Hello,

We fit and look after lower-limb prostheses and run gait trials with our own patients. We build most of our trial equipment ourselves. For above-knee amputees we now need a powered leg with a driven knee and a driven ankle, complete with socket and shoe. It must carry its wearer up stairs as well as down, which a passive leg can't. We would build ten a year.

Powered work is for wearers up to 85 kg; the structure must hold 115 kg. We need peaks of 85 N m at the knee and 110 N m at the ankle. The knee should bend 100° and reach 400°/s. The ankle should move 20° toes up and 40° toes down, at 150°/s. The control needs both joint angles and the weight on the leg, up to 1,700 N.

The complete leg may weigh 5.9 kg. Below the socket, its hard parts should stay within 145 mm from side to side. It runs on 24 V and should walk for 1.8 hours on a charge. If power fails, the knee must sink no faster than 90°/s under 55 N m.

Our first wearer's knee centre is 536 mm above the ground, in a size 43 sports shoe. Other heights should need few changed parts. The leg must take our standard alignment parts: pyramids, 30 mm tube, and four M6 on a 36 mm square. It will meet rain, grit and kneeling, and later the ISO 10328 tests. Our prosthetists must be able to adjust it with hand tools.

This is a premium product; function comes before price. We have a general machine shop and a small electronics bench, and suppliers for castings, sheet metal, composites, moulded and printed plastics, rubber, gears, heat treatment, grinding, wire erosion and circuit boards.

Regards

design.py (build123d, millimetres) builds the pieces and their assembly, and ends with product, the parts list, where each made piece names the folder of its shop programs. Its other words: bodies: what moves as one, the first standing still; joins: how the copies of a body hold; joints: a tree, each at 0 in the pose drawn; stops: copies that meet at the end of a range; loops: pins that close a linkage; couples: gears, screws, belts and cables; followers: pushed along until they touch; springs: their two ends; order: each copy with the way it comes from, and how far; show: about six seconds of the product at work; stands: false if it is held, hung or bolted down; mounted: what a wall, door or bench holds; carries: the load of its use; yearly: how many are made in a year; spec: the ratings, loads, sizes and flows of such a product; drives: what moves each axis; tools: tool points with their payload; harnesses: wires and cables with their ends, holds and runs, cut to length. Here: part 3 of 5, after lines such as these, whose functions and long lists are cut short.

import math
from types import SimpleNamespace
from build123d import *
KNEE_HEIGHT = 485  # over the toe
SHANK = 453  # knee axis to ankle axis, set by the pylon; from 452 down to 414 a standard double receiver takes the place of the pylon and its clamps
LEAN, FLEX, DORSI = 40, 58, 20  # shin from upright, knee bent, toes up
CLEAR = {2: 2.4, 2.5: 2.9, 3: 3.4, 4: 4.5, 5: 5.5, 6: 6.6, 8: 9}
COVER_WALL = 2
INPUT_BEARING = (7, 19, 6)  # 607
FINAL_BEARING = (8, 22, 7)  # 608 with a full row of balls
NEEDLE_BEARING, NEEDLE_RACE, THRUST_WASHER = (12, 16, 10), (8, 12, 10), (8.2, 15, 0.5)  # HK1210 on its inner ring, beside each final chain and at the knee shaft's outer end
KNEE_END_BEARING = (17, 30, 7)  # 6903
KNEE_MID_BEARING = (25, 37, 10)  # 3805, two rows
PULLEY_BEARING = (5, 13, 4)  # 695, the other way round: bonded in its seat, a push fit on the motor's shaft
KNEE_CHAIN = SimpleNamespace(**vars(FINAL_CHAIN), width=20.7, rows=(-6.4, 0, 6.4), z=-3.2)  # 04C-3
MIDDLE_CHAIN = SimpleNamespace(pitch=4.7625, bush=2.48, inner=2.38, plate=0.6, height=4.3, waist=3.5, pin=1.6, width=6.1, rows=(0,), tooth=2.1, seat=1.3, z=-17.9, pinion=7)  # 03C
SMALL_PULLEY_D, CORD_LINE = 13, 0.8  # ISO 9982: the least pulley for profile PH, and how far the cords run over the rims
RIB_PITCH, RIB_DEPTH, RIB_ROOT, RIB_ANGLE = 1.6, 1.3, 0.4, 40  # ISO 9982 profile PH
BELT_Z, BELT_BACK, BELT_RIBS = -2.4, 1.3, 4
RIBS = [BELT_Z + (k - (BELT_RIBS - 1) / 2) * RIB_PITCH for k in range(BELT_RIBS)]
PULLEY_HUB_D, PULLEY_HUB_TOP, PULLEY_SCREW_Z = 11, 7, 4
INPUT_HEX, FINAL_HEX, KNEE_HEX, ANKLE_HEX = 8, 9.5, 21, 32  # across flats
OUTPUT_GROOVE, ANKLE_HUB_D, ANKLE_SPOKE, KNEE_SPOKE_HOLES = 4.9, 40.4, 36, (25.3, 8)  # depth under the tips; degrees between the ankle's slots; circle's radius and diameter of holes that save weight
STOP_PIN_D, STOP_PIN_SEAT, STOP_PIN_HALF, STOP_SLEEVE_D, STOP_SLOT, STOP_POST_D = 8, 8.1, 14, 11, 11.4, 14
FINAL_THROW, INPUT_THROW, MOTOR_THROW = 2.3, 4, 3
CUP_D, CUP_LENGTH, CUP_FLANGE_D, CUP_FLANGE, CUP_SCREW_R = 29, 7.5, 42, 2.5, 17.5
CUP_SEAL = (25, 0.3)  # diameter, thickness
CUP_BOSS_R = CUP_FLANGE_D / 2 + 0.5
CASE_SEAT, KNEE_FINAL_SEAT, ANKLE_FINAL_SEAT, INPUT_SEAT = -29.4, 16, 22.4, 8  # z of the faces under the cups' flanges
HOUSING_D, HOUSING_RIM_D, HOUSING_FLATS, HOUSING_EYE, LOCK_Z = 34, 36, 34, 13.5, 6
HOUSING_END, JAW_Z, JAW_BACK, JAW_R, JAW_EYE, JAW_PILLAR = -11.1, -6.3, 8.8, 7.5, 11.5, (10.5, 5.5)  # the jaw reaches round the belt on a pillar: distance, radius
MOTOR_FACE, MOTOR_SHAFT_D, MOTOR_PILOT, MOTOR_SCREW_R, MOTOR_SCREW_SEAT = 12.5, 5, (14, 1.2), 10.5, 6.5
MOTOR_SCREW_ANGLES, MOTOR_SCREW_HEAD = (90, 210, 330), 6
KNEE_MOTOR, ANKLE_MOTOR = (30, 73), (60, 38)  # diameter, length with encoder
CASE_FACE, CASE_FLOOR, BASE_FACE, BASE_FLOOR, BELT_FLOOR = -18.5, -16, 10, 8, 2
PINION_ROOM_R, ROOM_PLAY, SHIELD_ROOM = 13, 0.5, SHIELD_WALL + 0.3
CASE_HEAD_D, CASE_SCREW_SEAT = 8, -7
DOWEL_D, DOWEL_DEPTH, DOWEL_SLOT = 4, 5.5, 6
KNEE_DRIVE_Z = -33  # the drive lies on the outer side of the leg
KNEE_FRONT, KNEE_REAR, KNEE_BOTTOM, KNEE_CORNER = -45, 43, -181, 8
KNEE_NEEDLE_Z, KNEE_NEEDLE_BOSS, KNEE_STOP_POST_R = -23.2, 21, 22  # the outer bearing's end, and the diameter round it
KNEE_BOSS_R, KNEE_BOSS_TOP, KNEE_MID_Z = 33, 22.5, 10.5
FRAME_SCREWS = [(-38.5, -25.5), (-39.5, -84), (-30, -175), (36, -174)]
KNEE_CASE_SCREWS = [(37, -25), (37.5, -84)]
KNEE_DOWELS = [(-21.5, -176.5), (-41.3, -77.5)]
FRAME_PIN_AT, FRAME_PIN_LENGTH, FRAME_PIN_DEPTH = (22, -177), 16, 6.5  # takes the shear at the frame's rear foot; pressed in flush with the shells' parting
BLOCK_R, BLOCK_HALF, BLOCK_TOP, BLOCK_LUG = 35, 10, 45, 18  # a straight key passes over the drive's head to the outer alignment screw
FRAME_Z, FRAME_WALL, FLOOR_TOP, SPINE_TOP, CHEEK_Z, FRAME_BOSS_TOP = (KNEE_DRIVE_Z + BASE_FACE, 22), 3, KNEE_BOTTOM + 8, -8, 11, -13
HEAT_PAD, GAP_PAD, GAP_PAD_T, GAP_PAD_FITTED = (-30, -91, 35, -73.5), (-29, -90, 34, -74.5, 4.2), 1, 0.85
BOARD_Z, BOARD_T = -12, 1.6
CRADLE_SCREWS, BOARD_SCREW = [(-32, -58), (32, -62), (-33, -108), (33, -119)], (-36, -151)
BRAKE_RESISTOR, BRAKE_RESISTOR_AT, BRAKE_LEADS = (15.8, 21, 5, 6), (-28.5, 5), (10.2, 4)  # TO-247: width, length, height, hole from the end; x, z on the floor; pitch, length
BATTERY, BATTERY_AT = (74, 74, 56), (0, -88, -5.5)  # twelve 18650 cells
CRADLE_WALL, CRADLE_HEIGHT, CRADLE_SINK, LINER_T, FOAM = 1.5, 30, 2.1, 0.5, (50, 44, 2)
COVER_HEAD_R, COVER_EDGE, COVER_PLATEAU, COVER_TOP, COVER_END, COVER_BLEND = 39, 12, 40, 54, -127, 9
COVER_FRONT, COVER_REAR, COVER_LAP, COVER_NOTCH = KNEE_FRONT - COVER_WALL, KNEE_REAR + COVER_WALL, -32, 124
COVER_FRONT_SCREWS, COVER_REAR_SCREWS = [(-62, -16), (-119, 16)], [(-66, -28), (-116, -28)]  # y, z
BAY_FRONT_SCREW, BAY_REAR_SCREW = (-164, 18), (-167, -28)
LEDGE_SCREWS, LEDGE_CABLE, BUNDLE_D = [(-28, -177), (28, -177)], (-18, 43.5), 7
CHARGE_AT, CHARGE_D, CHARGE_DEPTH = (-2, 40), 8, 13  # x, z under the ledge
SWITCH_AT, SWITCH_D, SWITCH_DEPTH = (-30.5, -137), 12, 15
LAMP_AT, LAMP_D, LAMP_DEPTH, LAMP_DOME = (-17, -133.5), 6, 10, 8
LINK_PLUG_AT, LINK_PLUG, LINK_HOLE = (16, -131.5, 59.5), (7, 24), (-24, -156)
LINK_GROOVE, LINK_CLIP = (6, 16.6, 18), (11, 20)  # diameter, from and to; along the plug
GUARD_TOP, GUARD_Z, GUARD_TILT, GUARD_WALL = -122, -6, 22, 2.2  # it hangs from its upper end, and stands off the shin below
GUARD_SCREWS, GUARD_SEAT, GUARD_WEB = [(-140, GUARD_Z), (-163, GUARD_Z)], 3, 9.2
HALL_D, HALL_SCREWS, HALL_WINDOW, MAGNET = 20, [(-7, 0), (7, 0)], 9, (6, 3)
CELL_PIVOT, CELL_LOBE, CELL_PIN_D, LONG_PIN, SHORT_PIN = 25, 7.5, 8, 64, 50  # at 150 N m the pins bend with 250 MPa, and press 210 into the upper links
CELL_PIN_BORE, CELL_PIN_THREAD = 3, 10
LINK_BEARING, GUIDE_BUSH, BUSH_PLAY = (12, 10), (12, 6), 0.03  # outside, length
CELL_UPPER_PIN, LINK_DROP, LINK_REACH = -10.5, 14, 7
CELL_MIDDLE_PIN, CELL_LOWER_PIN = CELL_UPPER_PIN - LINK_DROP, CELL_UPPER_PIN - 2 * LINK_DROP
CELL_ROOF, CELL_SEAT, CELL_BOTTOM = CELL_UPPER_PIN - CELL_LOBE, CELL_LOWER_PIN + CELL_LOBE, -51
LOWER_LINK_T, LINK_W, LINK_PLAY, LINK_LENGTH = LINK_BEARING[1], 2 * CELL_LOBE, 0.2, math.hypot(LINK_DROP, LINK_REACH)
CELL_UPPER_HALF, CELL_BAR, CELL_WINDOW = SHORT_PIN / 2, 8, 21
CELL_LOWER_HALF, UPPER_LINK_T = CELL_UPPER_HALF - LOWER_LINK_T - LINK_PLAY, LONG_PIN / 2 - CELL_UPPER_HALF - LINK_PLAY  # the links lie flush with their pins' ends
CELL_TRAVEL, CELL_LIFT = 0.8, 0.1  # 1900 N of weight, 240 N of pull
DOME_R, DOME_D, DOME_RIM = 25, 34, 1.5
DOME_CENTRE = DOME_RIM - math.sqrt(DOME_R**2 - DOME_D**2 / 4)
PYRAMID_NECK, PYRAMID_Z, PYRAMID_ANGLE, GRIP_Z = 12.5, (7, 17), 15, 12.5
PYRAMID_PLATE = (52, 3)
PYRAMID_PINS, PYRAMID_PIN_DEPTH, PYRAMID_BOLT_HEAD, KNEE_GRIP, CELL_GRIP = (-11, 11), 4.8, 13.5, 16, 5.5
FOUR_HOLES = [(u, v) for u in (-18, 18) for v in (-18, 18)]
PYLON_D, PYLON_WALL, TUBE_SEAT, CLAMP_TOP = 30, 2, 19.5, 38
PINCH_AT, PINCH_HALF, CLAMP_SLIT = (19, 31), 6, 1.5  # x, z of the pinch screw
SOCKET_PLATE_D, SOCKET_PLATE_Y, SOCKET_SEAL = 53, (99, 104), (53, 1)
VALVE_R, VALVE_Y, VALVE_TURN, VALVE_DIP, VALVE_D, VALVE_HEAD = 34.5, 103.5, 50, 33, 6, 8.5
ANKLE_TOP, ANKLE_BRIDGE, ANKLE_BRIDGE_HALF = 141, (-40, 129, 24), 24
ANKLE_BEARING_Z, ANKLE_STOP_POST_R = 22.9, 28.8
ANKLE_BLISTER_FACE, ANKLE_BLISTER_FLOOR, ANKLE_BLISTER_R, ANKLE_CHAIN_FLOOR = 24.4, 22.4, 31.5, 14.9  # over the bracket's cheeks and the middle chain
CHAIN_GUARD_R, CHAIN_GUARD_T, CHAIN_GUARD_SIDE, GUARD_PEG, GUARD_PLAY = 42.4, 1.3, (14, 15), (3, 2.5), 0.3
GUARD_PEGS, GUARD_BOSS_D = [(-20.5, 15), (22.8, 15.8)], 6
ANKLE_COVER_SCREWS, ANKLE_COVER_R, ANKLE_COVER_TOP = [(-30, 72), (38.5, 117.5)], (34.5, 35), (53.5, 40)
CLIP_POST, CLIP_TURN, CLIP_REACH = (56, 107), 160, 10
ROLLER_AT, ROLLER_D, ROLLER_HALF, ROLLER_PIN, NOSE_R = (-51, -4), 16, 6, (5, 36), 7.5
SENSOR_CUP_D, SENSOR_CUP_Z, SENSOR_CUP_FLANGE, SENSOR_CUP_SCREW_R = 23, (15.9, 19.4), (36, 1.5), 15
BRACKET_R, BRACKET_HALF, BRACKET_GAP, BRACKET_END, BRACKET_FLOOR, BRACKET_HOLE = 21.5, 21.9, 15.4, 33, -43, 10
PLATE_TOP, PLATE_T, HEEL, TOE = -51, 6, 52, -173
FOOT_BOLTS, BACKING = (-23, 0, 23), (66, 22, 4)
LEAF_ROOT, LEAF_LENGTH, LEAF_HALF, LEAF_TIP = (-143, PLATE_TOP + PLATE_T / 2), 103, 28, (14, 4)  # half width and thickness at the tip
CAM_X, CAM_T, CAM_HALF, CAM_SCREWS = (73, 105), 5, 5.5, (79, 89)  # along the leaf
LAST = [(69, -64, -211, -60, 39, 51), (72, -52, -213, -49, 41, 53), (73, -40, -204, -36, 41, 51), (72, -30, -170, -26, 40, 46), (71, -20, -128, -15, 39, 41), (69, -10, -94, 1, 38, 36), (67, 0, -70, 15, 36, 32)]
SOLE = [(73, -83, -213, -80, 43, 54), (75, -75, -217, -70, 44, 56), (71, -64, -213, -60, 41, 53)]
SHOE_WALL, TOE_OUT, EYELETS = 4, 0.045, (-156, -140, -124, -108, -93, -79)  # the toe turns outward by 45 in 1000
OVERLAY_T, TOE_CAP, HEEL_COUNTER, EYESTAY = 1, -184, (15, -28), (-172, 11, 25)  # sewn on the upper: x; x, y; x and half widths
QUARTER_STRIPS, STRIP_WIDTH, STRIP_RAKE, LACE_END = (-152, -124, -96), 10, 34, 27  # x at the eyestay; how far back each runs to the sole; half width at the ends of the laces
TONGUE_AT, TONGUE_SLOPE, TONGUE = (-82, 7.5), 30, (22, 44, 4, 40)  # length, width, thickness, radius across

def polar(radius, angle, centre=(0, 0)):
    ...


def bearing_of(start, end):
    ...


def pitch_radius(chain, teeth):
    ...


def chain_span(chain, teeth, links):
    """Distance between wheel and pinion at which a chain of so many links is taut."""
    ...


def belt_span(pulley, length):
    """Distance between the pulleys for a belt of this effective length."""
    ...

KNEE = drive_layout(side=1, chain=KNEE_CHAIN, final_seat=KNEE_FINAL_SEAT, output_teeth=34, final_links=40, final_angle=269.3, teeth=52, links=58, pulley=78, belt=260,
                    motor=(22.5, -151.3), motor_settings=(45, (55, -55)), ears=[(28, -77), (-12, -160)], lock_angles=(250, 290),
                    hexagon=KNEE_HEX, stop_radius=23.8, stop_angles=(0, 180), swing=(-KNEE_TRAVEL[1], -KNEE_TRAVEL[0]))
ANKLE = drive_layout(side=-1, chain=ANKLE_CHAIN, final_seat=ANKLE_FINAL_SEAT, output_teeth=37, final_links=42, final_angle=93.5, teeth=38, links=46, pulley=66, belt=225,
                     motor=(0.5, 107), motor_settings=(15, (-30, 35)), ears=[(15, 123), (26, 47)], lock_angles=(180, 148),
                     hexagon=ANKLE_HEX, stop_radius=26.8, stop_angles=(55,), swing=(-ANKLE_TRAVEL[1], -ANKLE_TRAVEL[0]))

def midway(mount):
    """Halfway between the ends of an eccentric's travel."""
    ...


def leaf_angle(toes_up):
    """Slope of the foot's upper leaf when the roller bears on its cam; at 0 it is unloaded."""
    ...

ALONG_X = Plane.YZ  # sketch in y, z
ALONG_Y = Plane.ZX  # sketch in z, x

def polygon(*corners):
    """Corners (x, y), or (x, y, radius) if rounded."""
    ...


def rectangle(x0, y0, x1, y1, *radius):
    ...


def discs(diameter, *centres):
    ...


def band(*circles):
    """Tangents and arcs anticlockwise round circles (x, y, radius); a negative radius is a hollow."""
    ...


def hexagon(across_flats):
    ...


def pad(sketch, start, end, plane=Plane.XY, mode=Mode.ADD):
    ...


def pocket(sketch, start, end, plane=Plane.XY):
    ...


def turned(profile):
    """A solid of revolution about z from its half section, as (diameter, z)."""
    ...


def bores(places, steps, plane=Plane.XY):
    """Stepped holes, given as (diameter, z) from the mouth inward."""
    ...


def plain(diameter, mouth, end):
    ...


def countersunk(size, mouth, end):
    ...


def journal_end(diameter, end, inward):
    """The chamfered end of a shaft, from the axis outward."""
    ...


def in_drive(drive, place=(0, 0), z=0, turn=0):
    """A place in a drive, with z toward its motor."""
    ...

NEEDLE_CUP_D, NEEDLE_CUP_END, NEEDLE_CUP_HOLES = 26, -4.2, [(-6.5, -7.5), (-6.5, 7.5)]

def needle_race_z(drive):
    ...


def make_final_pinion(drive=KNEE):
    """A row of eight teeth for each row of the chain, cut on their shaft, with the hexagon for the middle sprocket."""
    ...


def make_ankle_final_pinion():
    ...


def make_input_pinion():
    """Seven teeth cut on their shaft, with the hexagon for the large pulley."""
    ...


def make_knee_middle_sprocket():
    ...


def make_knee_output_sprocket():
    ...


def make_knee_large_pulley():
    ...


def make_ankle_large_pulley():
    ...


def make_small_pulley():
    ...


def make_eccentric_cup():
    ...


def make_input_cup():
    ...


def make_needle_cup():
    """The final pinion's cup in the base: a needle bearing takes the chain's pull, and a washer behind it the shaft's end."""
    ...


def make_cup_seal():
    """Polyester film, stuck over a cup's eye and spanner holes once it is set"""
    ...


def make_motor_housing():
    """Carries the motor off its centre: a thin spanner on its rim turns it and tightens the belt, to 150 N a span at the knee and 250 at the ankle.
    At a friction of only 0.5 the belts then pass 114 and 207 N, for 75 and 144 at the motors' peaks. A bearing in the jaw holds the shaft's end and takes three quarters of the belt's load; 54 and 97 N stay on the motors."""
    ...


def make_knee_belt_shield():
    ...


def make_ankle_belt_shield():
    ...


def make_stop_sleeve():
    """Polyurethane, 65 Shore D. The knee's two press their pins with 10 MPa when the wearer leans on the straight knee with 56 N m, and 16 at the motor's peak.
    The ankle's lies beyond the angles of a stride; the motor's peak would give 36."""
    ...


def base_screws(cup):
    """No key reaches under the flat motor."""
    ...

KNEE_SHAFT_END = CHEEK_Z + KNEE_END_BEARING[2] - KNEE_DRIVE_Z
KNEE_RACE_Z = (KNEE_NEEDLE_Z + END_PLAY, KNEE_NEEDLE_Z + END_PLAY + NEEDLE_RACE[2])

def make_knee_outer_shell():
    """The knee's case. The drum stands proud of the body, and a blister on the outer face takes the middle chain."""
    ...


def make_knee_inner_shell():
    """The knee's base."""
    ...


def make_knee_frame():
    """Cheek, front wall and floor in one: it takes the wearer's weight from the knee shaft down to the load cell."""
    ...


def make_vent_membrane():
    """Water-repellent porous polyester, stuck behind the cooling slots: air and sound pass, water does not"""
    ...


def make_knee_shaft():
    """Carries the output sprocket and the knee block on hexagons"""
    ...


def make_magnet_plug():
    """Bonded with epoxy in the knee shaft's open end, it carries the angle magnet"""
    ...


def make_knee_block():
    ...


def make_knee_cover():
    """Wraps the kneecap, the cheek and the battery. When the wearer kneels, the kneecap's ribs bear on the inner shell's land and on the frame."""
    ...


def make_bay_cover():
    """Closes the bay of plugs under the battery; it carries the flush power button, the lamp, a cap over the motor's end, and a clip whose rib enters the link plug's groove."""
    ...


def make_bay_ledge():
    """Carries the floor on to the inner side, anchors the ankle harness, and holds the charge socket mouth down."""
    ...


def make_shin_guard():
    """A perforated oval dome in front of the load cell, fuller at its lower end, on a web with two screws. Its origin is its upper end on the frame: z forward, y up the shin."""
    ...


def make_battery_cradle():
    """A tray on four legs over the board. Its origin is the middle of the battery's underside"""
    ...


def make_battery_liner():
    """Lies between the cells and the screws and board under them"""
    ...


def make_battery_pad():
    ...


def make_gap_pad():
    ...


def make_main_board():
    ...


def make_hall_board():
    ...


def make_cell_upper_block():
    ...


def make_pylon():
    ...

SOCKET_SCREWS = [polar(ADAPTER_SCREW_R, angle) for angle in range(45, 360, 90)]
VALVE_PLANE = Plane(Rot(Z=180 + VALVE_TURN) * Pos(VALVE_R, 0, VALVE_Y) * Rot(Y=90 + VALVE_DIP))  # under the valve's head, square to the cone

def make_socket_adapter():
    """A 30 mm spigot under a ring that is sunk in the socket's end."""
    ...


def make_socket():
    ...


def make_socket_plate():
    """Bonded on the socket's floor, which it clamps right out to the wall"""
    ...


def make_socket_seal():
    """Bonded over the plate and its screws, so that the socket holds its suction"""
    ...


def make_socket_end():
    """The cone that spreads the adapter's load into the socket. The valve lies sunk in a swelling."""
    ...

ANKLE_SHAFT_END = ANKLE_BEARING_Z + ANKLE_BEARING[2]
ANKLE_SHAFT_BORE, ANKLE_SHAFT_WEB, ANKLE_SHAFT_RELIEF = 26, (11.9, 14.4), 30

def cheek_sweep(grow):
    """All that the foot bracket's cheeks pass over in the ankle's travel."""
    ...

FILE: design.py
def make_ankle_cover():
    """A drum over the flat motor and a lower hood over its wires, on the outer side"""
    def body(less):
        motor, rear = (*drum, ANKLE_COVER_R[0] - less), (*midway(ANKLE.input_cup), ANKLE_COVER_R[1] - less)
        with BuildPart() as form:
            pad(band((*drum, motor[2] - 1), rear), BASE_FACE, ANKLE_COVER_TOP[1] - less)
            fillet(form.edges().group_by(Axis.Z)[-1], 4 - less)
            pad(discs(2 * motor[2], drum), BASE_FACE, ANKLE_COVER_TOP[0] - less)
            fillet(form.edges().group_by(Axis.Z)[-1], 4 - less)
        return form.part

    drum, (ear, well) = midway(ANKLE.housing), ANKLE_COVER_SCREWS
    way_in = polar(CLIP_REACH, CLIP_TURN, CLIP_POST)
    with BuildPart() as cover:
        add(body(0))
        pad(band((*ear, 4), (*drum, 10)), BASE_FACE, BASE_FACE + COVER_WALL)
        add(body(COVER_WALL), mode=Mode.SUBTRACT)
        pad(discs(9, well), BASE_FACE, ANKLE_COVER_TOP[1] - 1.5)
        bores([well], plain(6.4, ANKLE_COVER_TOP[1], BASE_FACE + COVER_WALL))
        bores(ANKLE_COVER_SCREWS, plain(CLEAR[3], BASE_FACE + COVER_WALL, BASE_FACE))
        pocket(rectangle(ANKLE_BRIDGE[0], ANKLE_BRIDGE[1] - 0.4, ANKLE_BRIDGE[2] + 0.4, ANKLE_TOP), 0, ANKLE_BRIDGE_HALF + 0.4)
        pocket(discs(2 * CUP_BOSS_R + 3, ANKLE.final_cup.seat), 0, ANKLE_FINAL_SEAT + 5)
        # Mouths for the harness and the angle sensor's cable
        mouth = Plane((*way_in, 0), x_dir=(0, 0, 1), z_dir=(*polar(1, CLIP_TURN - 90), 0))
        pocket(band((0, 0, 5.5), (ANKLE_BRIDGE_HALF + 5.2, 0, 5.5)), 0, 25, mouth)
        pocket(band((0, 30, 3.5), (21, 30, 3.5)), 48, 62, ALONG_Y)
        mirror(about=Plane.XY, mode=Mode.REPLACE)
    return cover.part


def make_chain_guard(side):
    """Half of a case round sprocket and chain, inside the bracket's fork. Two walls stand on it from the rim to the cheek's hub, and so close the ankle's mouth"""
    inside, outside = (side * z for z in CHAIN_GUARD_SIDE)
    floor = side * (ANKLE_BLISTER_FLOOR - GUARD_PLAY / 2)
    between_pegs = polygon((0, 0), *[(3 * x, 3 * y) for x, y in GUARD_PEGS[::-1]])
    outline = (cheek_sweep(ROOM_PLAY + CHAIN_GUARD_T) & discs(2 * CHAIN_GUARD_R)) - between_pegs
    with BuildPart() as guard:
        pad(outline, 0, floor)
        pad(discs(GUARD_BOSS_D, *GUARD_PEGS), inside, floor)
        pad(discs(GUARD_PEG[0], *GUARD_PEGS), floor, floor + side * GUARD_PEG[1])
        pocket(discs(2 * (CHAIN_GUARD_R - CHAIN_GUARD_T)), 0, inside)
        pocket(cheek_sweep(ROOM_PLAY), outside, floor)
        pocket(discs(ANKLE_HUB_D + 2 * ROOM_PLAY), 0, floor)
    return guard.part


def make_outer_chain_guard():
    return make_chain_guard(-1)


def make_inner_chain_guard():
    return make_chain_guard(1)


def make_foot_bracket():
    """A fork that straddles the output sprocket and its chain."""
    with BuildPart() as bracket:
        end = BRACKET_END - 2
        pad(band((0, 0, BRACKET_R), (-end, BRACKET_FLOOR - 2, 2), (-end, PLATE_TOP + 2, 2), (end, PLATE_TOP + 2, 2), (end, BRACKET_FLOOR - 2, 2)), -BRACKET_HALF, BRACKET_HALF)
        pocket(rectangle(-40, BRACKET_FLOOR, 40, 30), -BRACKET_GAP, BRACKET_GAP)
        pocket(band((-15, -32, 8.5), (15, -32, 8.5)), -BRACKET_HALF, BRACKET_HALF)  # saves weight
        pocket(hexagon(ANKLE_HEX), -BRACKET_HALF, BRACKET_HALF)
        bores([(0, x) for x in FOOT_BOLTS], plain(6, PLATE_TOP, BRACKET_FLOOR), ALONG_Y)
        bores([(0, x / 2) for x in FOOT_BOLTS[::2]], plain(BRACKET_HOLE, PLATE_TOP, BRACKET_FLOOR), ALONG_Y)  # save weight
    return bracket.part


def make_backing_plate():
    with BuildPart() as plate:
        pad(rectangle(-BACKING[0] / 2, -BACKING[1] / 2, BACKING[0] / 2, BACKING[1] / 2, 6), 0, BACKING[2])
        bores([(x, 0) for x in FOOT_BOLTS], countersunk(6, BACKING[2], 0))
    return plate.part


def make_cam():
    """The hard track for the roller. Drawn on the leaf: x from the leaf's root, z up from its face."""
    with BuildPart() as cam:
        pad(rectangle(CAM_X[0], -CAM_HALF, CAM_X[1], CAM_HALF, 2), 0, CAM_T)
        bores([(x, 0) for x in CAM_SCREWS], countersunk(4, CAM_T, 0))
    return cam.part


# ---------------------------------------------------------------- bought parts

HEX_KEY = {2: 1.5, 2.5: 2, 3: 2.5, 4: 3, 5: 4, 6: 5, 8: 6}


def screw_shank(size, length):
    return [(0, -length), (0.76 * size, -length), (size, 0.12 * size - length)]


def make_cap_screw(size, length):
    head = {2: 3.8, 2.5: 4.5, 3: 5.5, 4: 7, 5: 8.5, 8: 13}[size]
    with BuildPart() as screw:
        add(turned([*screw_shank(size, length), (size, 0), (head, 0), (head, 0.9 * size), (0.9 * head, size), (0, size)]))
        pocket(hexagon(HEX_KEY[size]), 0.45 * size, size)
    return screw.part


def make_button_screw(size, length):
    head, height = 1.9 * size, 0.55 * size
    with BuildPart() as screw:
        with BuildSketch(Plane.XZ):
            with BuildLine():
                Polyline((0.45 * size, height), (0, height), *[(d / 2, z) for d, z in screw_shank(size, length)], (size / 2, 0), (head / 2, 0), (head / 2, 0.1 * size))
                RadiusArc((0.45 * size, height), (head / 2, 0.1 * size), size)
            make_face()
        revolve(axis=Axis.Z)
        pocket(hexagon(0.64 * size), 0.15 * size, height)
    return screw.part


def make_countersunk_screw(size, length):
    with BuildPart() as screw:
        add(turned([*screw_shank(size, length), (size, -0.62 * size), (2.24 * size, 0), (0, 0)]))
        pocket(hexagon(0.65 * size), -0.4 * size, 0)
    return screw.part


def make_set_screw(size, length):
    with BuildPart() as screw:
        add(turned([*screw_shank(size, length), (size, 0), (0, 0)]))
        pocket(hexagon(size / 2), -0.4 * length, 0)
    return screw.part


def make_dowel(diameter, length):
    with BuildPart() as dowel:
        add(turned([*journal_end(diameter, 0, 1), *journal_end(diameter, length, -1)[::-1]]))
    return dowel.part


def make_link_pin(length):
    with BuildPart() as pin:
        add(make_dowel(CELL_PIN_D, length))
        bores([(0, 0)], plain(5, 0, CELL_PIN_THREAD) + plain(CELL_PIN_BORE, CELL_PIN_THREAD, length - CELL_PIN_THREAD) + plain(5, length - CELL_PIN_THREAD, length))
    return pin.part


def make_shim(bore, outside, thickness):
    with BuildPart() as shim:
        pad(discs(outside) - discs(bore), 0, thickness)
    return shim.part


def make_ring(bore, outside, width):
    with BuildPart() as ring:
        pad(discs(outside) - discs(bore), 0, width)
        chamfer(ring.edges().filter_by(GeomType.CIRCLE), 0.2)
    return ring.part


def make_inner_ring(bore, outside, width):
    return make_ring(bore, bore + 0.32 * (outside - bore), width)


def make_outer_ring(bore, outside, width):
    return make_ring(bore + 0.32 * (outside - bore) + 0.1, outside, width)


def make_magnet():
    with BuildPart() as magnet:
        pad(discs(MAGNET[0]), 0, MAGNET[1])
    return magnet.part


def chain_run(chain, teeth, links, wheel_turn):
    """Pins of a chain whose wheel, at the origin, has a gap at wheel_turn; and the turn of its pinion, on +x."""
    wheel, pinion, span = pitch_radius(chain, teeth), pitch_radius(chain, chain.pinion), chain_span(chain, teeth, links)
    leave = math.degrees(math.acos((wheel - pinion) / span))
    run, wrap = span * math.sin(math.radians(leave)) / chain.pitch, chain.pinion * leave / 180
    first, pins = (leave - wheel_turn) * teeth / 360 % 1, []
    for s in (first + k for k in range(links)):
        if s < run:
            pins.append(polar(s * chain.pitch, leave - 90, polar(wheel, leave)))
        elif s < run + wrap:
            pins.append(polar(pinion, leave - (s - run) * 360 / chain.pinion, (span, 0)))
        elif s < 2 * run + wrap:
            pins.append(polar((2 * run + wrap - s) * chain.pitch, 90 - leave, polar(wheel, -leave)))
        else:
            pins.append(polar(wheel, leave + (links - s) * 360 / teeth))
    return pins, leave - (first - run) * 360 / chain.pinion


def make_chain(chain, teeth, links, wheel_turn):
    pins = chain_run(chain, teeth, links, wheel_turn)[0]
    ends = [(-chain.pitch / 2, 0), (chain.pitch / 2, 0)]
    hollow, half = 0.55 * chain.pitch, chain.inner / 2
    plate = band(*[circle for side, end in zip((-1, 1), ends) for circle in ((*end, chain.height / 2), (0, side * (chain.waist / 2 + hollow), -hollow))])
    with BuildPart() as inner:
        for z in chain.rows:
            pad(discs(chain.bush, *ends), z - half, z + half)
            for side in (-1, 1):
                pad(plate, z + side * half, z + side * (half + chain.plate))
        pad(discs(chain.pin, *ends), -chain.width / 2, chain.width / 2)
    with BuildPart() as outer:
        for z in chain.rows:
            for side in (-1, 1):
                pad(plate - discs(chain.pin, *ends), z + side * (half + chain.plate), z + side * (half + 2 * chain.plate))
    places = [Pos((a[0] + b[0]) / 2, (a[1] + b[1]) / 2) * Rot(Z=bearing_of(a, b)) for a, b in zip(pins, pins[1:] + pins[:1])]
    return Part([place * solid for k, place in enumerate(places) for solid in (inner, outer)[k % 2].part.solids()])


def make_belt(drive):
    def loop(over):
        return band((0, 0, drive.pulley / 2 + over), (belt_span(drive.pulley, drive.belt), 0, SMALL_PULLEY_D / 2 + over))

    flank, depth = math.tan(math.radians(RIB_ANGLE / 2)), 1
    root, edge = RIB_ROOT / 2 + RIB_DEPTH * flank, BELT_RIBS * RIB_PITCH / 2
    ribs = [point for z in RIBS for point in ((0, z - root), (-depth, z - root + depth * flank), (-depth, z + root - depth * flank), (0, z + root))]
    section = [(BELT_BACK, BELT_Z - edge), (0, BELT_Z - edge), *ribs, (0, BELT_Z + edge), (BELT_BACK, BELT_Z + edge)]
    with BuildPart() as belt:
        with BuildSketch(Plane.XZ):
            Polygon(*[(-drive.pulley / 2 - over, z) for over, z in section], align=None)
        sweep(path=loop(0).wire())
    return belt.part


def make_motor(diameter, length):
    """Its mounting face lies on z = 0, its body above. Both are ordered with one face and a 23 mm shaft; the flat motor's turning can is drawn fixed"""
    with BuildPart() as motor:
        add(turned([(0, -MOTOR_PILOT[1]), (MOTOR_PILOT[0] - 0.02, -MOTOR_PILOT[1]), (MOTOR_PILOT[0] - 0.02, 0), (diameter, 0), (diameter, length - 9.4), (diameter - 0.8, length - 9),
                    (diameter, length - 8.6), (diameter, length - 1), (diameter - 2, length), (0.6 * diameter, length), (0.6 * diameter, length - 0.5), (8, length - 0.5), (8, length), (0, length)]))
        bores([(0, 0)], plain(MOTOR_SHAFT_D + 0.04, -MOTOR_PILOT[1], 30))
        bores([polar(MOTOR_SCREW_R, angle) for angle in MOTOR_SCREW_ANGLES], plain(3, 0, 5))
    return motor.part


def make_motor_shaft():
    with BuildPart() as shaft:
        add(turned([*journal_end(MOTOR_SHAFT_D - 0.01, JAW_Z - PULLEY_BEARING[2] - MOTOR_FACE, 1), (MOTOR_SHAFT_D - 0.01, 29.9), (0, 29.9)]))
        pocket(rectangle(2, -3, 4, 3), -MOTOR_FACE, -4)  # the flat for the pulley's set screw
    return shaft.part


def pyramid_head():
    """Dome and undercut pyramid of a male adapter, on z = 0."""
    flare = (PYRAMID_Z[1] - PYRAMID_Z[0]) * math.tan(math.radians(PYRAMID_ANGLE))
    with BuildPart() as head:
        with Locations((0, 0, DOME_CENTRE)):
            Sphere(DOME_R)
        pad(discs(DOME_D), 0, PYRAMID_Z[1], mode=Mode.INTERSECT)
        with BuildSketch(Plane.XY.offset(PYRAMID_Z[0])) as neck:
            Rectangle(PYRAMID_NECK, PYRAMID_NECK)
        with BuildSketch(Plane.XY.offset(PYRAMID_Z[1])):
            Rectangle(PYRAMID_NECK + 2 * flare, PYRAMID_NECK + 2 * flare)
        loft()
        extrude(neck.sketch, amount=-2)
        pocket(discs(30) - discs(23), PYRAMID_Z[0] + 1, PYRAMID_Z[1])
    return head.part


def make_bolted_pyramid():
    with BuildPart() as pyramid:
        add(pyramid_head())
        bores([(0, 0)], plain(8, 0, PYRAMID_Z[1]))
        bores([(x, 0) for x in PYRAMID_PINS], plain(DOWEL_D + 0.02, 0, 3.6))
    return pyramid.part


def make_four_hole_pyramid():
    half = PYRAMID_PLATE[0] / 2
    with BuildPart() as pyramid:
        add(pyramid_head())
        pad(rectangle(-half, -half, half, half, 8), -PYRAMID_PLATE[1], DOME_RIM)
        bores(FOUR_HOLES, countersunk(6, DOME_RIM, -PYRAMID_PLATE[1]))
    return pyramid.part


def grip_planes():
    """On each face of a pyramid, along the set screw that grips it."""
    reach = PYRAMID_NECK / 2 + (GRIP_Z - PYRAMID_Z[0]) * math.tan(math.radians(PYRAMID_ANGLE))
    return [Plane(Rot(Z=turn) * Pos(reach, 0, GRIP_Z) * Rot(Y=90 + PYRAMID_ANGLE)) for turn in (0, 90, 180, 270)]


def make_tube_clamp():
    """A pyramid receiver with a slit sleeve. Its origin is that of the pyramid it sits on."""
    x, z = PINCH_AT
    with BuildPart() as clamp:
        add(turned([(25, 3), (34, 3), (39, 5.5), (39, 15), (34, 19), (34, 21), (36, 22), (36, CLAMP_TOP - 1), (34, CLAMP_TOP), (PYLON_D, CLAMP_TOP), (PYLON_D, TUBE_SEAT), (25, TUBE_SEAT)]))
        pad(band((z, x, 4.8), (z, 16, 5.5)), -PINCH_HALF, PINCH_HALF, ALONG_Y)
        bores([(0, 0)], plain(PYLON_D, CLAMP_TOP, TUBE_SEAT))
        with Locations((0, 0, DOME_CENTRE)):
            Sphere(DOME_R, mode=Mode.SUBTRACT)
        pocket(rectangle(0, -CLAMP_SLIT / 2, 30, CLAMP_SLIT / 2), TUBE_SEAT - 2, CLAMP_TOP)
        bores([(z, x)], plain(CLEAR[5], PINCH_HALF, 0) + plain(5, 0, -12), ALONG_Y)
        bores([(z, x)], plain(9, 20, PINCH_HALF), ALONG_Y)
        for plane in grip_planes():
            bores([(0, 0)], plain(8, 0, 16), plane)
    return clamp.part


def make_spring_stack(outside, bore, thick, count, length):
    """Disc springs face to face, as fitted."""
    step = length / count
    with BuildPart() as stack:
        for k in range(count):
            low, high, z = *((outside, bore), (bore, outside))[k % 2], k * step
            land = math.copysign(0.4, high - low)
            add(turned([(low, z), (low + land, z), (high, z + step - thick), (high, z + step), (high - land, z + step), (low, z + thick)]))
    return stack.part


def make_battery():
    with BuildPart() as battery:
        pad(rectangle(-BATTERY[1] / 2, 0, BATTERY[1] / 2, BATTERY[2], 9.5), -BATTERY[0] / 2, BATTERY[0] / 2, ALONG_X)
    return battery.part


def make_brake_resistor():
    """It lies on z = 0 with its screw on the origin and its leads toward -y."""
    (width, length, height, hole), (pitch, reach) = BRAKE_RESISTOR, BRAKE_LEADS
    with BuildPart() as resistor:
        pad(rectangle(-width / 2, hole - length, width / 2, hole, 0.5) - discs(3.6), 0, height)
        pad(discs(1.5, (height / 2, -pitch / 2), (height / 2, pitch / 2)), hole - length - reach, hole - length, ALONG_Y)
    return resistor.part


def make_power_switch():
    """Its bezel lies on z = 0."""
    with BuildPart() as switch:
        add(turned([(0, -SWITCH_DEPTH), (SWITCH_D, -SWITCH_DEPTH), (SWITCH_D, 0), (14, 0), (13, 1.5), (10.2, 1.5), (10.2, -1), (0, -1)]))
    return switch.part


def make_power_button():
    """It lies just under its bezel, so that the other leg can't knock it."""
    with BuildPart() as button:
        pad(discs(10.2), -1, 1.2)
    return button.part


def make_lamp():
    """Its dome stands on z = 0."""
    with BuildPart() as lamp:
        pad(discs(LAMP_DOME), 0, LAMP_DOME / 2 + 1.5)
        fillet(lamp.edges().group_by(Axis.Z)[-1], LAMP_DOME / 2 - 0.2)
        pad(discs(LAMP_D), -LAMP_DEPTH, 0)
    return lamp.part


def make_nut(size, across_flats, height):
    with BuildPart() as nut:
        pad(hexagon(across_flats) - discs(size), 0, height)
    return nut.part


def make_charge_socket():
    """Its flange lies on z = 0."""
    with BuildPart() as jack:
        add(turned([(0, -CHARGE_DEPTH), (6.5, -CHARGE_DEPTH), (6.5, -8), (CHARGE_D, -8), (CHARGE_D, 0), (10, 0), (10, 2), (5.6, 2), (5.6, -7.5), (2.1, -7.5), (2.1, 1), (0, 1)]))
    return jack.part


def make_link_plug():
    (diameter, length), (groove, start, end) = LINK_PLUG, LINK_GROOVE
    with BuildPart() as plug:
        add(turned([(0, 0), (4.6, 0), (diameter, 6), (diameter, start), (groove, start), (groove, end), (diameter, end), (diameter, length), (4.5, length), (4.5, length - 4), (0, length - 4)]))
    return plug.part


def make_cable_clip():
    """A P-clip: its screw stands on the origin, its loop lies toward +x."""
    band_t = 1.2
    centre = (BUNDLE_D / 2 + band_t, CLIP_REACH)
    with BuildPart() as clip:
        pad(discs(BUNDLE_D + 2 * band_t, centre), -4, 4, ALONG_Y)
        pad(discs(8) + rectangle(0, -4, CLIP_REACH, 4), 0, 2 * band_t)
        bores([centre], plain(BUNDLE_D, -4, 4), ALONG_Y)
        bores([(0, 0)], plain(CLEAR[4], 0, 2 * band_t))
    return clip.part


def make_valve():
    with BuildPart() as valve:
        add(turned([(2, -5), (VALVE_D, -5), (VALVE_D, 0), (VALVE_HEAD, 0), (VALVE_HEAD, 1.4), (VALVE_HEAD - 1.5, 2), (2, 2)]))
    return valve.part


def make_roller_hub():
    with BuildPart() as hub:
        add(turned([(ROLLER_PIN[0], 0), (12, 0), (12, 0.45), (9, 0.45), (9, 11.55), (12, 11.55), (12, 2 * ROLLER_HALF), (ROLLER_PIN[0], 2 * ROLLER_HALF)]))
    return hub.part


LEAF = Pos(*LEAF_ROOT) * Rot(Z=leaf_angle(DORSI))  # pressed down by the roller


def foot_plan(grow=0):
    return band((0, HEEL - 27, 27 + grow), (0, TOE + 33, 33 + grow))


def make_spring_foot():
    """The carbon foot's sole plate, doubled at the toe."""
    with BuildPart() as foot:
        pad(foot_plan(), PLATE_TOP - PLATE_T, PLATE_TOP + PLATE_T, ALONG_Y)
        pocket(rectangle(LEAF_ROOT[0], PLATE_TOP, 60, 0), -40, 40)
        bores([(0, x) for x in FOOT_BOLTS], plain(CLEAR[6], PLATE_TOP, PLATE_TOP - PLATE_T), ALONG_Y)
    return foot.part


def make_spring_leaf():
    """The carbon foot's upper leaf, which rises from the toe toward the ankle and thins as its moment falls. Its origin is its root."""
    half, under = LEAF_TIP[0], PLATE_T / 2 - LEAF_TIP[1]
    with BuildPart() as leaf:
        pad(polygon((-LEAF_HALF, 0), (LEAF_HALF, 0), (LEAF_HALF, 69), (half, LEAF_LENGTH, 5), (-half, LEAF_LENGTH, 5), (-LEAF_HALF, 69)), -PLATE_T / 2, PLATE_T / 2, ALONG_Y)
        pocket(polygon((0, -PLATE_T / 2), (LEAF_LENGTH, -PLATE_T / 2), (LEAF_LENGTH, under), (CAM_X[0], under)), -LEAF_HALF, LEAF_HALF)
        pocket(Rot(Z=-leaf_angle(DORSI)) * rectangle(-5, -5, 0, 5), -30, 30)
        bores([(0, x) for x in CAM_SCREWS], plain(4, -PLATE_T / 2, PLATE_T / 2), ALONG_Y)  # threaded inserts
    return leaf.part


def last(slices, less=0):
    """A foot's form, lofted through footprints that shorten toward the ankle."""
    outlines = []
    for k, (heel_x, heel_y, front_x, front_y, heel, ball) in enumerate(slices):
        back, front = Vector(heel_x - less, heel_y, TOE_OUT * heel_x), Vector(front_x + less, front_y - 0.6 * less * (k > 1), TOE_OUT * front_x)
        heel, ball = heel - less, ball - less
        widths = [(0.03, 0.6 * heel), (0.12, 0.96 * heel), (0.3, heel), (0.5, (heel + ball) / 2), (0.7, ball), (0.87, 0.86 * ball), (0.97, 0.45 * ball)]
        side = lambda way: [back + (front - back) * share + Vector(0, 0, way * half) for share, half in widths]
        steps = [0, 0.8, 1.8, 3.4, 5.2, 7, 8.5, 9.7, 10.6]
        outlines.append(Face(Wire([Edge.make_spline([back, *side(1), front, *side(-1)[::-1]], periodic=True, parameters=steps + [2 * steps[-1] - s for s in steps[-2::-1]])])))
    with BuildPart() as form:
        loft(outlines)
    return form.part


def make_foot_shell():
    """Slips over the toe and catches over the heel of the spring foot. The fitter trims its rim under the ankle's rings"""
    under = PLATE_TOP - PLATE_T
    with BuildPart() as room:
        pad(foot_plan(), under, 30, ALONG_Y)
        pad(polygon((60, under), (60, PLATE_TOP), (HEEL - 2, PLATE_TOP), (HEEL, -42), (60, 30), (-62, 30), (-62, -12), (LEAF_ROOT[0], -40), (TOE - 1, PLATE_TOP + PLATE_T), (TOE - 1, under)), -40, 40, mode=Mode.INTERSECT)
    with BuildPart() as shell:
        add(last(LAST, SHOE_WALL))
        pocket(polygon((80, -14), (35, -14, 20), (14, -26, 20), (-32, -26, 20), (-75, -4), (-130, 30), (80, 30)), -60, 60)
        add(room.part, mode=Mode.SUBTRACT)
        pocket(rectangle(-29, -60, 29, 57, 18), -38, 30, ALONG_Y)
        pocket(rectangle(-BACKING[1] / 2 - 1, -BACKING[0] / 2 - 1, BACKING[1] / 2 + 1, BACKING[0] / 2 + 1, 6), under - BACKING[2], under, ALONG_Y)
    return shell.part


def shoe_collar():
    return polygon((80, -4), (45, -4, 25), (15, -14, 25), (-22, -14, 25), (-60, 9, 20), (-90, 10), (-90, 30), (80, 30))


def make_shoe_upper():
    length, width, thickness, radius = TONGUE
    with BuildPart() as tongue:
        pad(discs(2 * radius, (-radius, 0)) - discs(2 * (radius - thickness), (-radius, 0)), 0, length, ALONG_X)
        pad(rectangle(-width / 2, -length, width / 2, length, 14), -radius / 2, 1, ALONG_Y, Mode.INTERSECT)
    with BuildPart() as upper:
        add(last(LAST))
        add(last(LAST, SHOE_WALL), mode=Mode.SUBTRACT)
        pocket(shoe_collar(), -60, 60)
        add(Pos(*TONGUE_AT, TOE_OUT * TONGUE_AT[0]) * Rot(Z=TONGUE_SLOPE) * tongue.part)
    return upper.part


def make_shoe_overlays():
    """Toe cap, heel counter, eyestay, and the strips that run from it down to the sole."""
    front, throat, outside = EYESTAY
    stay = lambda half: band(*[(TOE_OUT * x, x, half) for x in (front + outside, EYELETS[-1])])
    with BuildPart() as overlays:
        pad(rectangle(-230, -59, TOE_CAP, 0) + polygon((HEEL_COUNTER[0] - 25, -62), (90, -62), (90, HEEL_COUNTER[1] + 8), (*HEEL_COUNTER, 30)), -70, 70)
        for x in QUARTER_STRIPS:
            pad(polygon((x - STRIP_WIDTH, 0), (x + STRIP_RAKE - STRIP_WIDTH, -60), (x + STRIP_RAKE, -60), (x, 0)), -70, 70)
        pad(stay(outside), -34, 20, ALONG_Y)
        pocket(stay(throat), -40, 20, ALONG_Y)
        add(last(LAST, -OVERLAY_T), mode=Mode.INTERSECT)
        add(last(LAST), mode=Mode.SUBTRACT)
        pocket(shoe_collar(), -60, 60)
    return overlays.part


def make_shoe_sole():
    with BuildPart() as sole:
        add(last(SOLE))
        pocket(polygon((-100, -90), (-100, -83), (-160, -81, 180), (-230, -65), (-230, -90)), -70, 70)  # toe spring
        for x in range(-130, 60, 22):
            pocket(rectangle(x, -90, x + 4, -79), -70, 70)
    return sole.part


def make_shoe_laces():
    """Crossed from eyelet to eyelet, and tied in a bow whose ends hang down."""
    form = last(LAST, -OVERLAY_T)
    on_top = lambda x, z, lift: form.find_intersection_points(Axis((x, 60, z + TOE_OUT * x), (0, -1, 0)))[0][0] + Vector(0, lift, 0)
    with BuildPart() as laces:
        for side, lift in ((-1, 2), (1, 5.8)):
            for low, high in zip(EYELETS, EYELETS[1:]):
                with BuildLine() as strand:
                    ThreePointArc(on_top(low + 4, 19 * side, 2), on_top((low + high) / 2, 0, lift), on_top(high - 1, -19 * side, 2))
                with BuildSketch(Plane(strand.line @ 0, z_dir=strand.line % 0)):
                    Circle(1.5)
                sweep(path=strand.line)
        knot = on_top(EYELETS[-1] + 2, 0, 5.2)
        with Locations(knot):
            Sphere(4)
        with Locations(*[Pos(knot) * Rot(X=90 - 10 * side, Y=25) * Pos(0, 16 * side) for side in (-1, 1)]):
            Torus(14, 1.5)
        for side in (-1, 1):
            with BuildLine() as tail:
                ThreePointArc(knot, on_top(EYELETS[-2] - 4, 14 * side, 12), on_top(EYELETS[-4], LACE_END * side, 6))
            with BuildSketch(Plane(tail.line @ 0, z_dir=tail.line % 0)):
                Circle(1.4)
            sweep(path=tail.line)
    return laces.part


# ---------------------------------------------------------------- places

SHIN = Pos(0, 0, KNEE_HEIGHT) * ALONG_X.location * Rot(Z=LEAN)
THIGH = SHIN * Rot(Z=-FLEX)
CELL = SHIN * Pos(0, KNEE_BOTTOM)
KNEE.frame, KNEE.turn = SHIN * Pos(0, 0, KNEE_DRIVE_Z), -FLEX
ANKLE.frame, ANKLE.turn = SHIN * Pos(0, -SHANK), -DORSI
FOOT = ANKLE.frame * Rot(Z=ANKLE.turn)
DRIVES = (KNEE, ANKLE)
UP, DOWN, BACK, FORWARD, OUTWARD = Rot(X=-90), Rot(X=90), Rot(Y=90), Rot(Y=-90), Rot(X=180)  # where a piece's z then points
BOLTED_PYRAMIDS = [THIGH * Pos(0, BLOCK_TOP) * UP, CELL * Pos(0, CELL_BOTTOM) * DOWN]
ANKLE_PYRAMID = ANKLE.frame * Pos(0, ANKLE_TOP + PYRAMID_PLATE[1]) * UP
CLAMPS = [pyramid * Rot(Z=180) for pyramid in (*BOLTED_PYRAMIDS, ANKLE_PYRAMID)]
ANKLE_SENSOR = in_drive(ANKLE, turn=180)
HALL_BOARDS = [SHIN * Pos(0, 0, FRAME_Z[1]), SHIN * Pos(0, FLOOR_TOP) * UP * Rot(Z=90), ANKLE_SENSOR * Pos(0, 0, SENSOR_CUP_Z[1])]
CLIP = in_drive(ANKLE, CLIP_POST, ANKLE_BRIDGE_HALF, CLIP_TURN)
PIVOTS = (-CELL_PIVOT, CELL_PIVOT)


def cup_place(drive, cup, face):
    return in_drive(drive, cup.seat, face, cup.turn) * (OUTWARD if face > 0 else Rot())

def cup_screw_places(drive, cup, base_face):
    return [*[in_drive(drive, place, CASE_SEAT - CUP_FLANGE) * OUTWARD for place in cup.screws], *[in_drive(drive, place, base_face + CUP_FLANGE) for place in base_screws(cup)]]


def final_chain_of(drive):
    return drive.chain, drive.output_teeth, drive.final_links, drive.turn - drive.final_angle


def final_turn(drive):
    return drive.final_angle + chain_run(*final_chain_of(drive))[1]


def middle_chain_of(drive):
    return MIDDLE_CHAIN, drive.teeth, drive.links, final_turn(drive) - drive.middle_angle


FINAL_CUPS = [cup_place(drive, drive.final_cup, CASE_SEAT) for drive in DRIVES]
NEEDLE_CUPS = [cup_place(drive, drive.final_cup, drive.final_seat) for drive in DRIVES]
INPUT_CUPS = [cup_place(drive, drive.input_cup, face) for drive in DRIVES for face in (CASE_SEAT, INPUT_SEAT)]
CUP_SCREWS = [place for drive in DRIVES for cup, face in ((drive.final_cup, drive.final_seat), (drive.input_cup, INPUT_SEAT)) for place in cup_screw_places(drive, cup, face)]
CUP_SEALS = [  # on each drive's cups in turn: final, needle, and both input cups
    cup * Pos(0, 0, end - CUP_SEAL[1]) for k in (0, 1)
    for cup, end in ((FINAL_CUPS[k], -CUP_FLANGE), (NEEDLE_CUPS[k], NEEDLE_CUP_END), (INPUT_CUPS[2 * k], -CUP_FLANGE), (INPUT_CUPS[2 * k + 1], -CUP_FLANGE))]
FINAL_BEARINGS = [cup * Pos(FINAL_THROW, 0, CUP_LENGTH - FINAL_BEARING[2]) for cup in FINAL_CUPS]
NEEDLE_BEARINGS = [cup * Pos(FINAL_THROW, 0, CUP_LENGTH - NEEDLE_BEARING[2]) for cup in NEEDLE_CUPS] + [KNEE.frame * Pos(0, 0, KNEE_NEEDLE_Z)]
INPUT_BEARINGS = [cup * Pos(INPUT_THROW, 0, CUP_LENGTH - INPUT_BEARING[2]) for cup in INPUT_CUPS]
STOPS = [drive.frame * Pos(*pin) for drive in DRIVES for pin in drive.stop_pins]
ANKLE_BEARINGS = [ANKLE.frame * Pos(0, 0, z) for z in (-ANKLE_SHAFT_END, ANKLE_BEARING_Z)]
FINAL_SHAFTS = [in_drive(drive, drive.final, turn=final_turn(drive)) for drive in DRIVES]
NEEDLE_RACES = [shaft * Pos(0, 0, needle_race_z(drive)) for shaft, drive in zip(FINAL_SHAFTS, DRIVES)] + [KNEE.frame * Pos(0, 0, KNEE_RACE_Z[0])]
INPUT_SHAFTS = [in_drive(drive, drive.input, turn=drive.middle_angle + chain_run(*middle_chain_of(drive))[1]) for drive in DRIVES]
MIDDLE_STAGES = [drive.frame * Pos(*drive.final, drive.side * MIDDLE_CHAIN.z) * Rot(Z=drive.middle_angle) for drive in DRIVES]
BELT_STAGES = [in_drive(drive, drive.input, turn=drive.belt_angle) for drive in DRIVES]
MOTORS = [in_drive(drive, drive.motor, turn=drive.housing.turn) for drive in DRIVES]
COVER_SCREWS = [
    *[SHIN * Pos(COVER_FRONT, y, z) * FORWARD for y, z in (*COVER_FRONT_SCREWS, BAY_FRONT_SCREW)],
    *[SHIN * Pos(KNEE_FRONT - GUARD_SEAT, y, z) * FORWARD for y, z in GUARD_SCREWS],
    *[SHIN * Pos(COVER_REAR, y, z) * BACK for y, z in (*COVER_REAR_SCREWS, BAY_REAR_SCREW)],
    *[in_drive(ANKLE, place, BASE_FACE + COVER_WALL) for place in ANKLE_COVER_SCREWS], SHIN * Pos(*BOARD_SCREW, BOARD_Z + BOARD_T)]
LINK_BEARINGS = [  # in the upper block, the lower block, the middle bar and the lower links
    CELL * Pos(x - shift, y, z) for shift, y, half in ((0, CELL_UPPER_PIN, CELL_UPPER_HALF), (0, CELL_LOWER_PIN, CELL_LOWER_HALF),
                                                       (LINK_REACH, CELL_MIDDLE_PIN, CELL_LOWER_HALF), (LINK_REACH, CELL_MIDDLE_PIN, CELL_UPPER_HALF))
    for x in PIVOTS for z in (-half, half - LINK_BEARING[1])]
LINK_SCREWS = [  # in the lower pins, then in the middle and upper ones; the outer side first
    CELL * Pos(x - shift, y, side * length / 2) * flip for length, pins in ((SHORT_PIN, [(0, CELL_LOWER_PIN)]), (LONG_PIN, [(LINK_REACH, CELL_MIDDLE_PIN), (0, CELL_UPPER_PIN)]))
    for side, flip in ((-1, OUTWARD), (1, Rot())) for shift, y in pins for x in PIVOTS]
BRAKE = SHIN * Pos(BRAKE_RESISTOR_AT[0], FLOOR_TOP, BRAKE_RESISTOR_AT[1]) * UP
LOCK_SCREWS = [in_drive(drive, drive.housing.seat, LOCK_Z, angle) * Pos(HOUSING_D / 2 + 8, 0) * BACK for drive in DRIVES for angle in drive.lock_angles]
GRIP_SCREWS = [clamp * plane.location * Pos(0, 0, 12) for clamp in CLAMPS for plane in grip_planes()]
PINCH_SCREWS = [clamp * Pos(PINCH_AT[0], PINCH_HALF, PINCH_AT[1]) * UP for clamp in CLAMPS]
PULLEY_BEARINGS = [motor * Pos(0, 0, JAW_Z - PULLEY_BEARING[2]) for motor in MOTORS]
CHARGE_SOCKET = SHIN * Pos(CHARGE_AT[0], KNEE_BOTTOM, CHARGE_AT[1]) * DOWN
PULLEY_SCREWS = [motor * Pos(5, 0, PULLEY_SCREW_Z) * BACK for motor in MOTORS]


def each(places, piece):
    return [place * piece for place in places]


if __name__ == "__main__":
    upper_z, lower_z = CELL_UPPER_HALF + LINK_PLAY, CELL_LOWER_HALF + LINK_PLAY
    link_turn = bearing_of((0, 0), (-LINK_REACH, LINK_DROP))
    assembly = Compound(children=[
        THIGH * UP * make_socket(),  # Socket-1
        THIGH * UP * make_socket_end(),  # Socket end-1
        THIGH * UP * make_socket_adapter(),  # Socket adapter-1
        THIGH * UP * VALVE_PLANE.location * make_valve(),  # Suction valve-1
        *each([THIGH * UP * Pos(*place, SOCKET_PLATE_Y[1]) for place in SOCKET_SCREWS], make_countersunk_screw(5, 20)),  # Socket screw
        THIGH * UP * Pos(0, 0, SOCKET_PLATE_Y[0]) * make_socket_plate(),  # Socket plate-1
        THIGH * UP * Pos(0, 0, SOCKET_PLATE_Y[1]) * make_socket_seal(),  # Socket seal-1
        *each(BOLTED_PYRAMIDS, make_bolted_pyramid()),  # Bolted pyramid
        *each([place * Pos(x, 0, -PYRAMID_PIN_DEPTH) for place in BOLTED_PYRAMIDS for x in PYRAMID_PINS], make_dowel(DOWEL_D, 8)),  # Pyramid pin
        BOLTED_PYRAMIDS[0] * Pos(0, 0, -KNEE_GRIP) * OUTWARD * make_cap_screw(8, 30),  # Knee pyramid bolt-1
        BOLTED_PYRAMIDS[1] * Pos(0, 0, -CELL_GRIP) * OUTWARD * make_cap_screw(8, 20),  # Cell pyramid bolt-1
        *each(CLAMPS, make_tube_clamp()),  # Tube clamp
        *each(GRIP_SCREWS, make_set_screw(8, 12)),  # Alignment screw
        *each(PINCH_SCREWS, make_cap_screw(5, 12)),  # Pinch screw
        CLAMPS[2] * Pos(0, 0, TUBE_SEAT) * make_pylon(),  # Pylon-1
        ANKLE_PYRAMID * make_four_hole_pyramid(),  # Four-hole pyramid-1
        *each([ANKLE_PYRAMID * Pos(*place, DOME_RIM) for place in FOUR_HOLES], make_countersunk_screw(6, 12)),  # Pyramid screw
        KNEE.frame * make_knee_outer_shell(),  # Knee outer shell-1
        KNEE.frame * make_knee_inner_shell(),  # Knee inner shell-1
        SHIN * make_knee_frame(),  # Knee frame-1
        THIGH * make_knee_block(),  # Knee block-1
        KNEE.frame * Rot(Z=KNEE.turn) * make_knee_shaft(),  # Knee shaft-1
        KNEE.frame * Pos(0, 0, KNEE_SHAFT_END) * make_magnet_plug(),  # Magnet plug-1
        KNEE.frame * Rot(Z=KNEE.turn) * make_knee_output_sprocket(),  # Knee output sprocket-1
        FINAL_SHAFTS[0] * make_knee_middle_sprocket(),  # Knee middle sprocket-1
        KNEE.frame * Pos(0, 0, KNEE_CHAIN.z) * Rot(Z=KNEE.final_angle) * make_chain(*final_chain_of(KNEE)),  # Knee final chain-1
        MIDDLE_STAGES[0] * make_chain(*middle_chain_of(KNEE)),  # Knee middle chain-1
        MOTORS[0] * Pos(0, 0, MOTOR_FACE) * make_motor(*KNEE_MOTOR),  # Knee motor-1
        MOTORS[0] * Pos(0, 0, MOTOR_FACE) * make_motor_shaft(),  # Knee motor shaft-1
        SHIN * Pos(0, 0, CHEEK_Z) * make_outer_ring(*KNEE_END_BEARING),  # Knee end bearing outer ring-1
        SHIN * Pos(0, 0, CHEEK_Z) * make_inner_ring(*KNEE_END_BEARING),  # Knee end bearing inner ring-1
        KNEE.frame * Pos(0, 0, KNEE_MID_Z) * make_outer_ring(*KNEE_MID_BEARING),  # Knee middle bearing outer ring-1
        KNEE.frame * Pos(0, 0, KNEE_MID_Z) * make_inner_ring(*KNEE_MID_BEARING),  # Knee middle bearing inner ring-1
        *each([KNEE.frame * Pos(*place, -5) for place in KNEE_DOWELS], make_dowel(DOWEL_D, 20)),  # Knee dowel
        KNEE.frame * Pos(*FRAME_PIN_AT) * make_dowel(DOWEL_D, FRAME_PIN_LENGTH),  # Frame pin-1
        *each([KNEE.frame * Pos(*place, CASE_SCREW_SEAT) * OUTWARD for place in FRAME_SCREWS], make_cap_screw(4, 25)),  # Frame screw
        *each([KNEE.frame * Pos(*place, CASE_SCREW_SEAT) * OUTWARD for place in KNEE_CASE_SCREWS], make_cap_screw(4, 16)),  # Case screw
        FINAL_SHAFTS[0] * make_final_pinion(),  # Final pinion-1
        FINAL_SHAFTS[1] * make_ankle_final_pinion(),  # Ankle final pinion-1
        *each(INPUT_SHAFTS, make_input_pinion()),  # Input pinion
        INPUT_SHAFTS[0] * make_knee_large_pulley(),  # Knee large pulley-1
        INPUT_SHAFTS[1] * make_ankle_large_pulley(),  # Ankle large pulley-1
        *each(MOTORS, make_small_pulley()),  # Small pulley
        *each(PULLEY_SCREWS, make_set_screw(3, 3)),  # Pulley screw
        *each(PULLEY_BEARINGS, make_outer_ring(*PULLEY_BEARING)),  # Pulley bearing outer ring
        *each(PULLEY_BEARINGS, make_inner_ring(*PULLEY_BEARING)),  # Pulley bearing inner ring
        BELT_STAGES[0] * make_belt(KNEE),  # Knee belt-1
        BELT_STAGES[1] * make_belt(ANKLE),  # Ankle belt-1
        KNEE.frame * make_knee_belt_shield(),  # Knee belt shield-1
        ANKLE.frame * make_ankle_belt_shield(),  # Ankle belt shield-1
        *each([in_drive(drive, ear, BELT_FLOOR - COVER_WALL) * OUTWARD for drive in DRIVES for ear in drive.ears], make_cap_screw(2.5, 8)),  # Shield screw
        *each([in_drive(drive, drive.housing.seat, turn=drive.housing.turn) for drive in DRIVES], make_motor_housing()),  # Motor housing
        *each([motor * Pos(*polar(MOTOR_SCREW_R, angle), MOTOR_SCREW_SEAT) * OUTWARD for motor in MOTORS for angle in MOTOR_SCREW_ANGLES], make_cap_screw(3, 10)),  # Motor screw
        *each(LOCK_SCREWS, make_set_screw(4, 8)),  # Housing lock screw
        *each(FINAL_CUPS, make_eccentric_cup()),  # Eccentric cup
        *each(NEEDLE_CUPS, make_needle_cup()),  # Needle cup
        *each(NEEDLE_BEARINGS, make_ring(NEEDLE_BEARING[0] + BUSH_PLAY, *NEEDLE_BEARING[1:])),  # Needle bearing
        *each(NEEDLE_RACES, make_ring(*NEEDLE_RACE)),  # Needle race
        *each([bearing * Pos(0, 0, -THRUST_WASHER[2]) for bearing in NEEDLE_BEARINGS], make_shim(*THRUST_WASHER)),  # Thrust washer
        *each(INPUT_CUPS, make_input_cup()),  # Input cup
        *each(CUP_SCREWS, make_button_screw(3, 8)),  # Cup screw
        *each(CUP_SEALS, make_cup_seal()),  # Cup seal
        *each(FINAL_BEARINGS, make_outer_ring(*FINAL_BEARING)),  # Final bearing outer ring
        *each(FINAL_BEARINGS, make_inner_ring(*FINAL_BEARING)),  # Final bearing inner ring
        *each(INPUT_BEARINGS, make_outer_ring(*INPUT_BEARING)),  # Input bearing outer ring
        *each(INPUT_BEARINGS, make_inner_ring(*INPUT_BEARING)),  # Input bearing inner ring
        *each([stop * Pos(0, 0, -STOP_PIN_HALF) for stop in STOPS], make_dowel(STOP_PIN_D, 2 * STOP_PIN_HALF)),  # Stop pin
        *each(STOPS, make_stop_sleeve()),  # Stop sleeve
        *each([KNEE.frame * Pos(0, 0, KNEE_SHAFT_END - MAGNET[1] / 2), in_drive(ANKLE, z=ANKLE_SHAFT_WEB[1] - 1)], make_magnet()),  # Angle magnet
        CELL * Pos(0, -CELL_TRAVEL) * UP * make_magnet(),  # Magnet-1
        *each(HALL_BOARDS, make_hall_board()),  # Hall board
        *each([board * Pos(*place, BOARD_T) for board in HALL_BOARDS for place in HALL_SCREWS], make_cap_screw(2, 5)),  # Hall board screw
        SHIN * Pos(0, 0, BOARD_Z - GAP_PAD_FITTED) * make_gap_pad(),  # Gap pad-1
        SHIN * Pos(0, 0, BOARD_Z) * make_main_board(),  # Main board-1
        BRAKE * make_brake_resistor(),  # Brake resistor-1
        BRAKE * Pos(0, 0, BRAKE_RESISTOR[2]) * make_button_screw(3, 10),  # Resistor screw-1
        SHIN * ALONG_X.offset(KNEE_FRONT + FRAME_WALL).location * make_vent_membrane(),  # Vent membrane-1
        SHIN * Pos(BATTERY_AT) * make_battery_cradle(),  # Battery cradle-1
        *each([SHIN * Pos(*place, BATTERY_AT[2] - CRADLE_SINK) for place in CRADLE_SCREWS], make_countersunk_screw(3, 10)),  # Cradle screw
        SHIN * Pos(BATTERY_AT) * Pos(0, 0, -LINER_T) * make_battery_liner(),  # Battery liner-1
        SHIN * Pos(BATTERY_AT) * make_battery(),  # Battery-1
        SHIN * Pos(BATTERY_AT) * Pos(0, 0, BATTERY[2]) * make_battery_pad(),  # Battery pad-1
        SHIN * make_knee_cover(),  # Knee cover-1
        SHIN * make_bay_cover(),  # Bay cover-1
        SHIN * make_bay_ledge(),  # Bay ledge-1
        *each([SHIN * Pos(*place, FRAME_Z[1] + 3) for place in LEDGE_SCREWS], make_cap_screw(3, 8)),  # Ledge screw
        CHARGE_SOCKET * make_charge_socket(),  # Charge socket-1
        CHARGE_SOCKET * Pos(0, 0, -COVER_WALL) * OUTWARD * make_nut(CHARGE_D, 13, 4),  # Charge socket nut-1
        SHIN * Pos(KNEE_FRONT, GUARD_TOP, GUARD_Z) * FORWARD * make_shin_guard(),  # Shin guard-1
        *each(COVER_SCREWS, make_button_screw(3, 6)),  # Cover screw
        SHIN * Pos(*SWITCH_AT, COVER_TOP) * make_power_switch(),  # Power switch-1
        SHIN * Pos(*SWITCH_AT, COVER_TOP) * make_power_button(),  # Power button-1
        SHIN * Pos(*SWITCH_AT, COVER_TOP - COVER_WALL - 2) * Rot(Z=30) * make_nut(SWITCH_D, 14, 2),  # Switch nut-1
        SHIN * Pos(*LAMP_AT, COVER_TOP) * make_lamp(),  # Lamp-1
        SHIN * Pos(*LAMP_AT, COVER_TOP - COVER_WALL - 2) * Rot(Z=30) * make_nut(LAMP_D, 8, 2),  # Lamp nut-1
        SHIN * Pos(LINK_PLUG_AT) * BACK * make_link_plug(),  # Link plug-1
        CELL * make_cell_upper_block(),  # Cell upper block-1
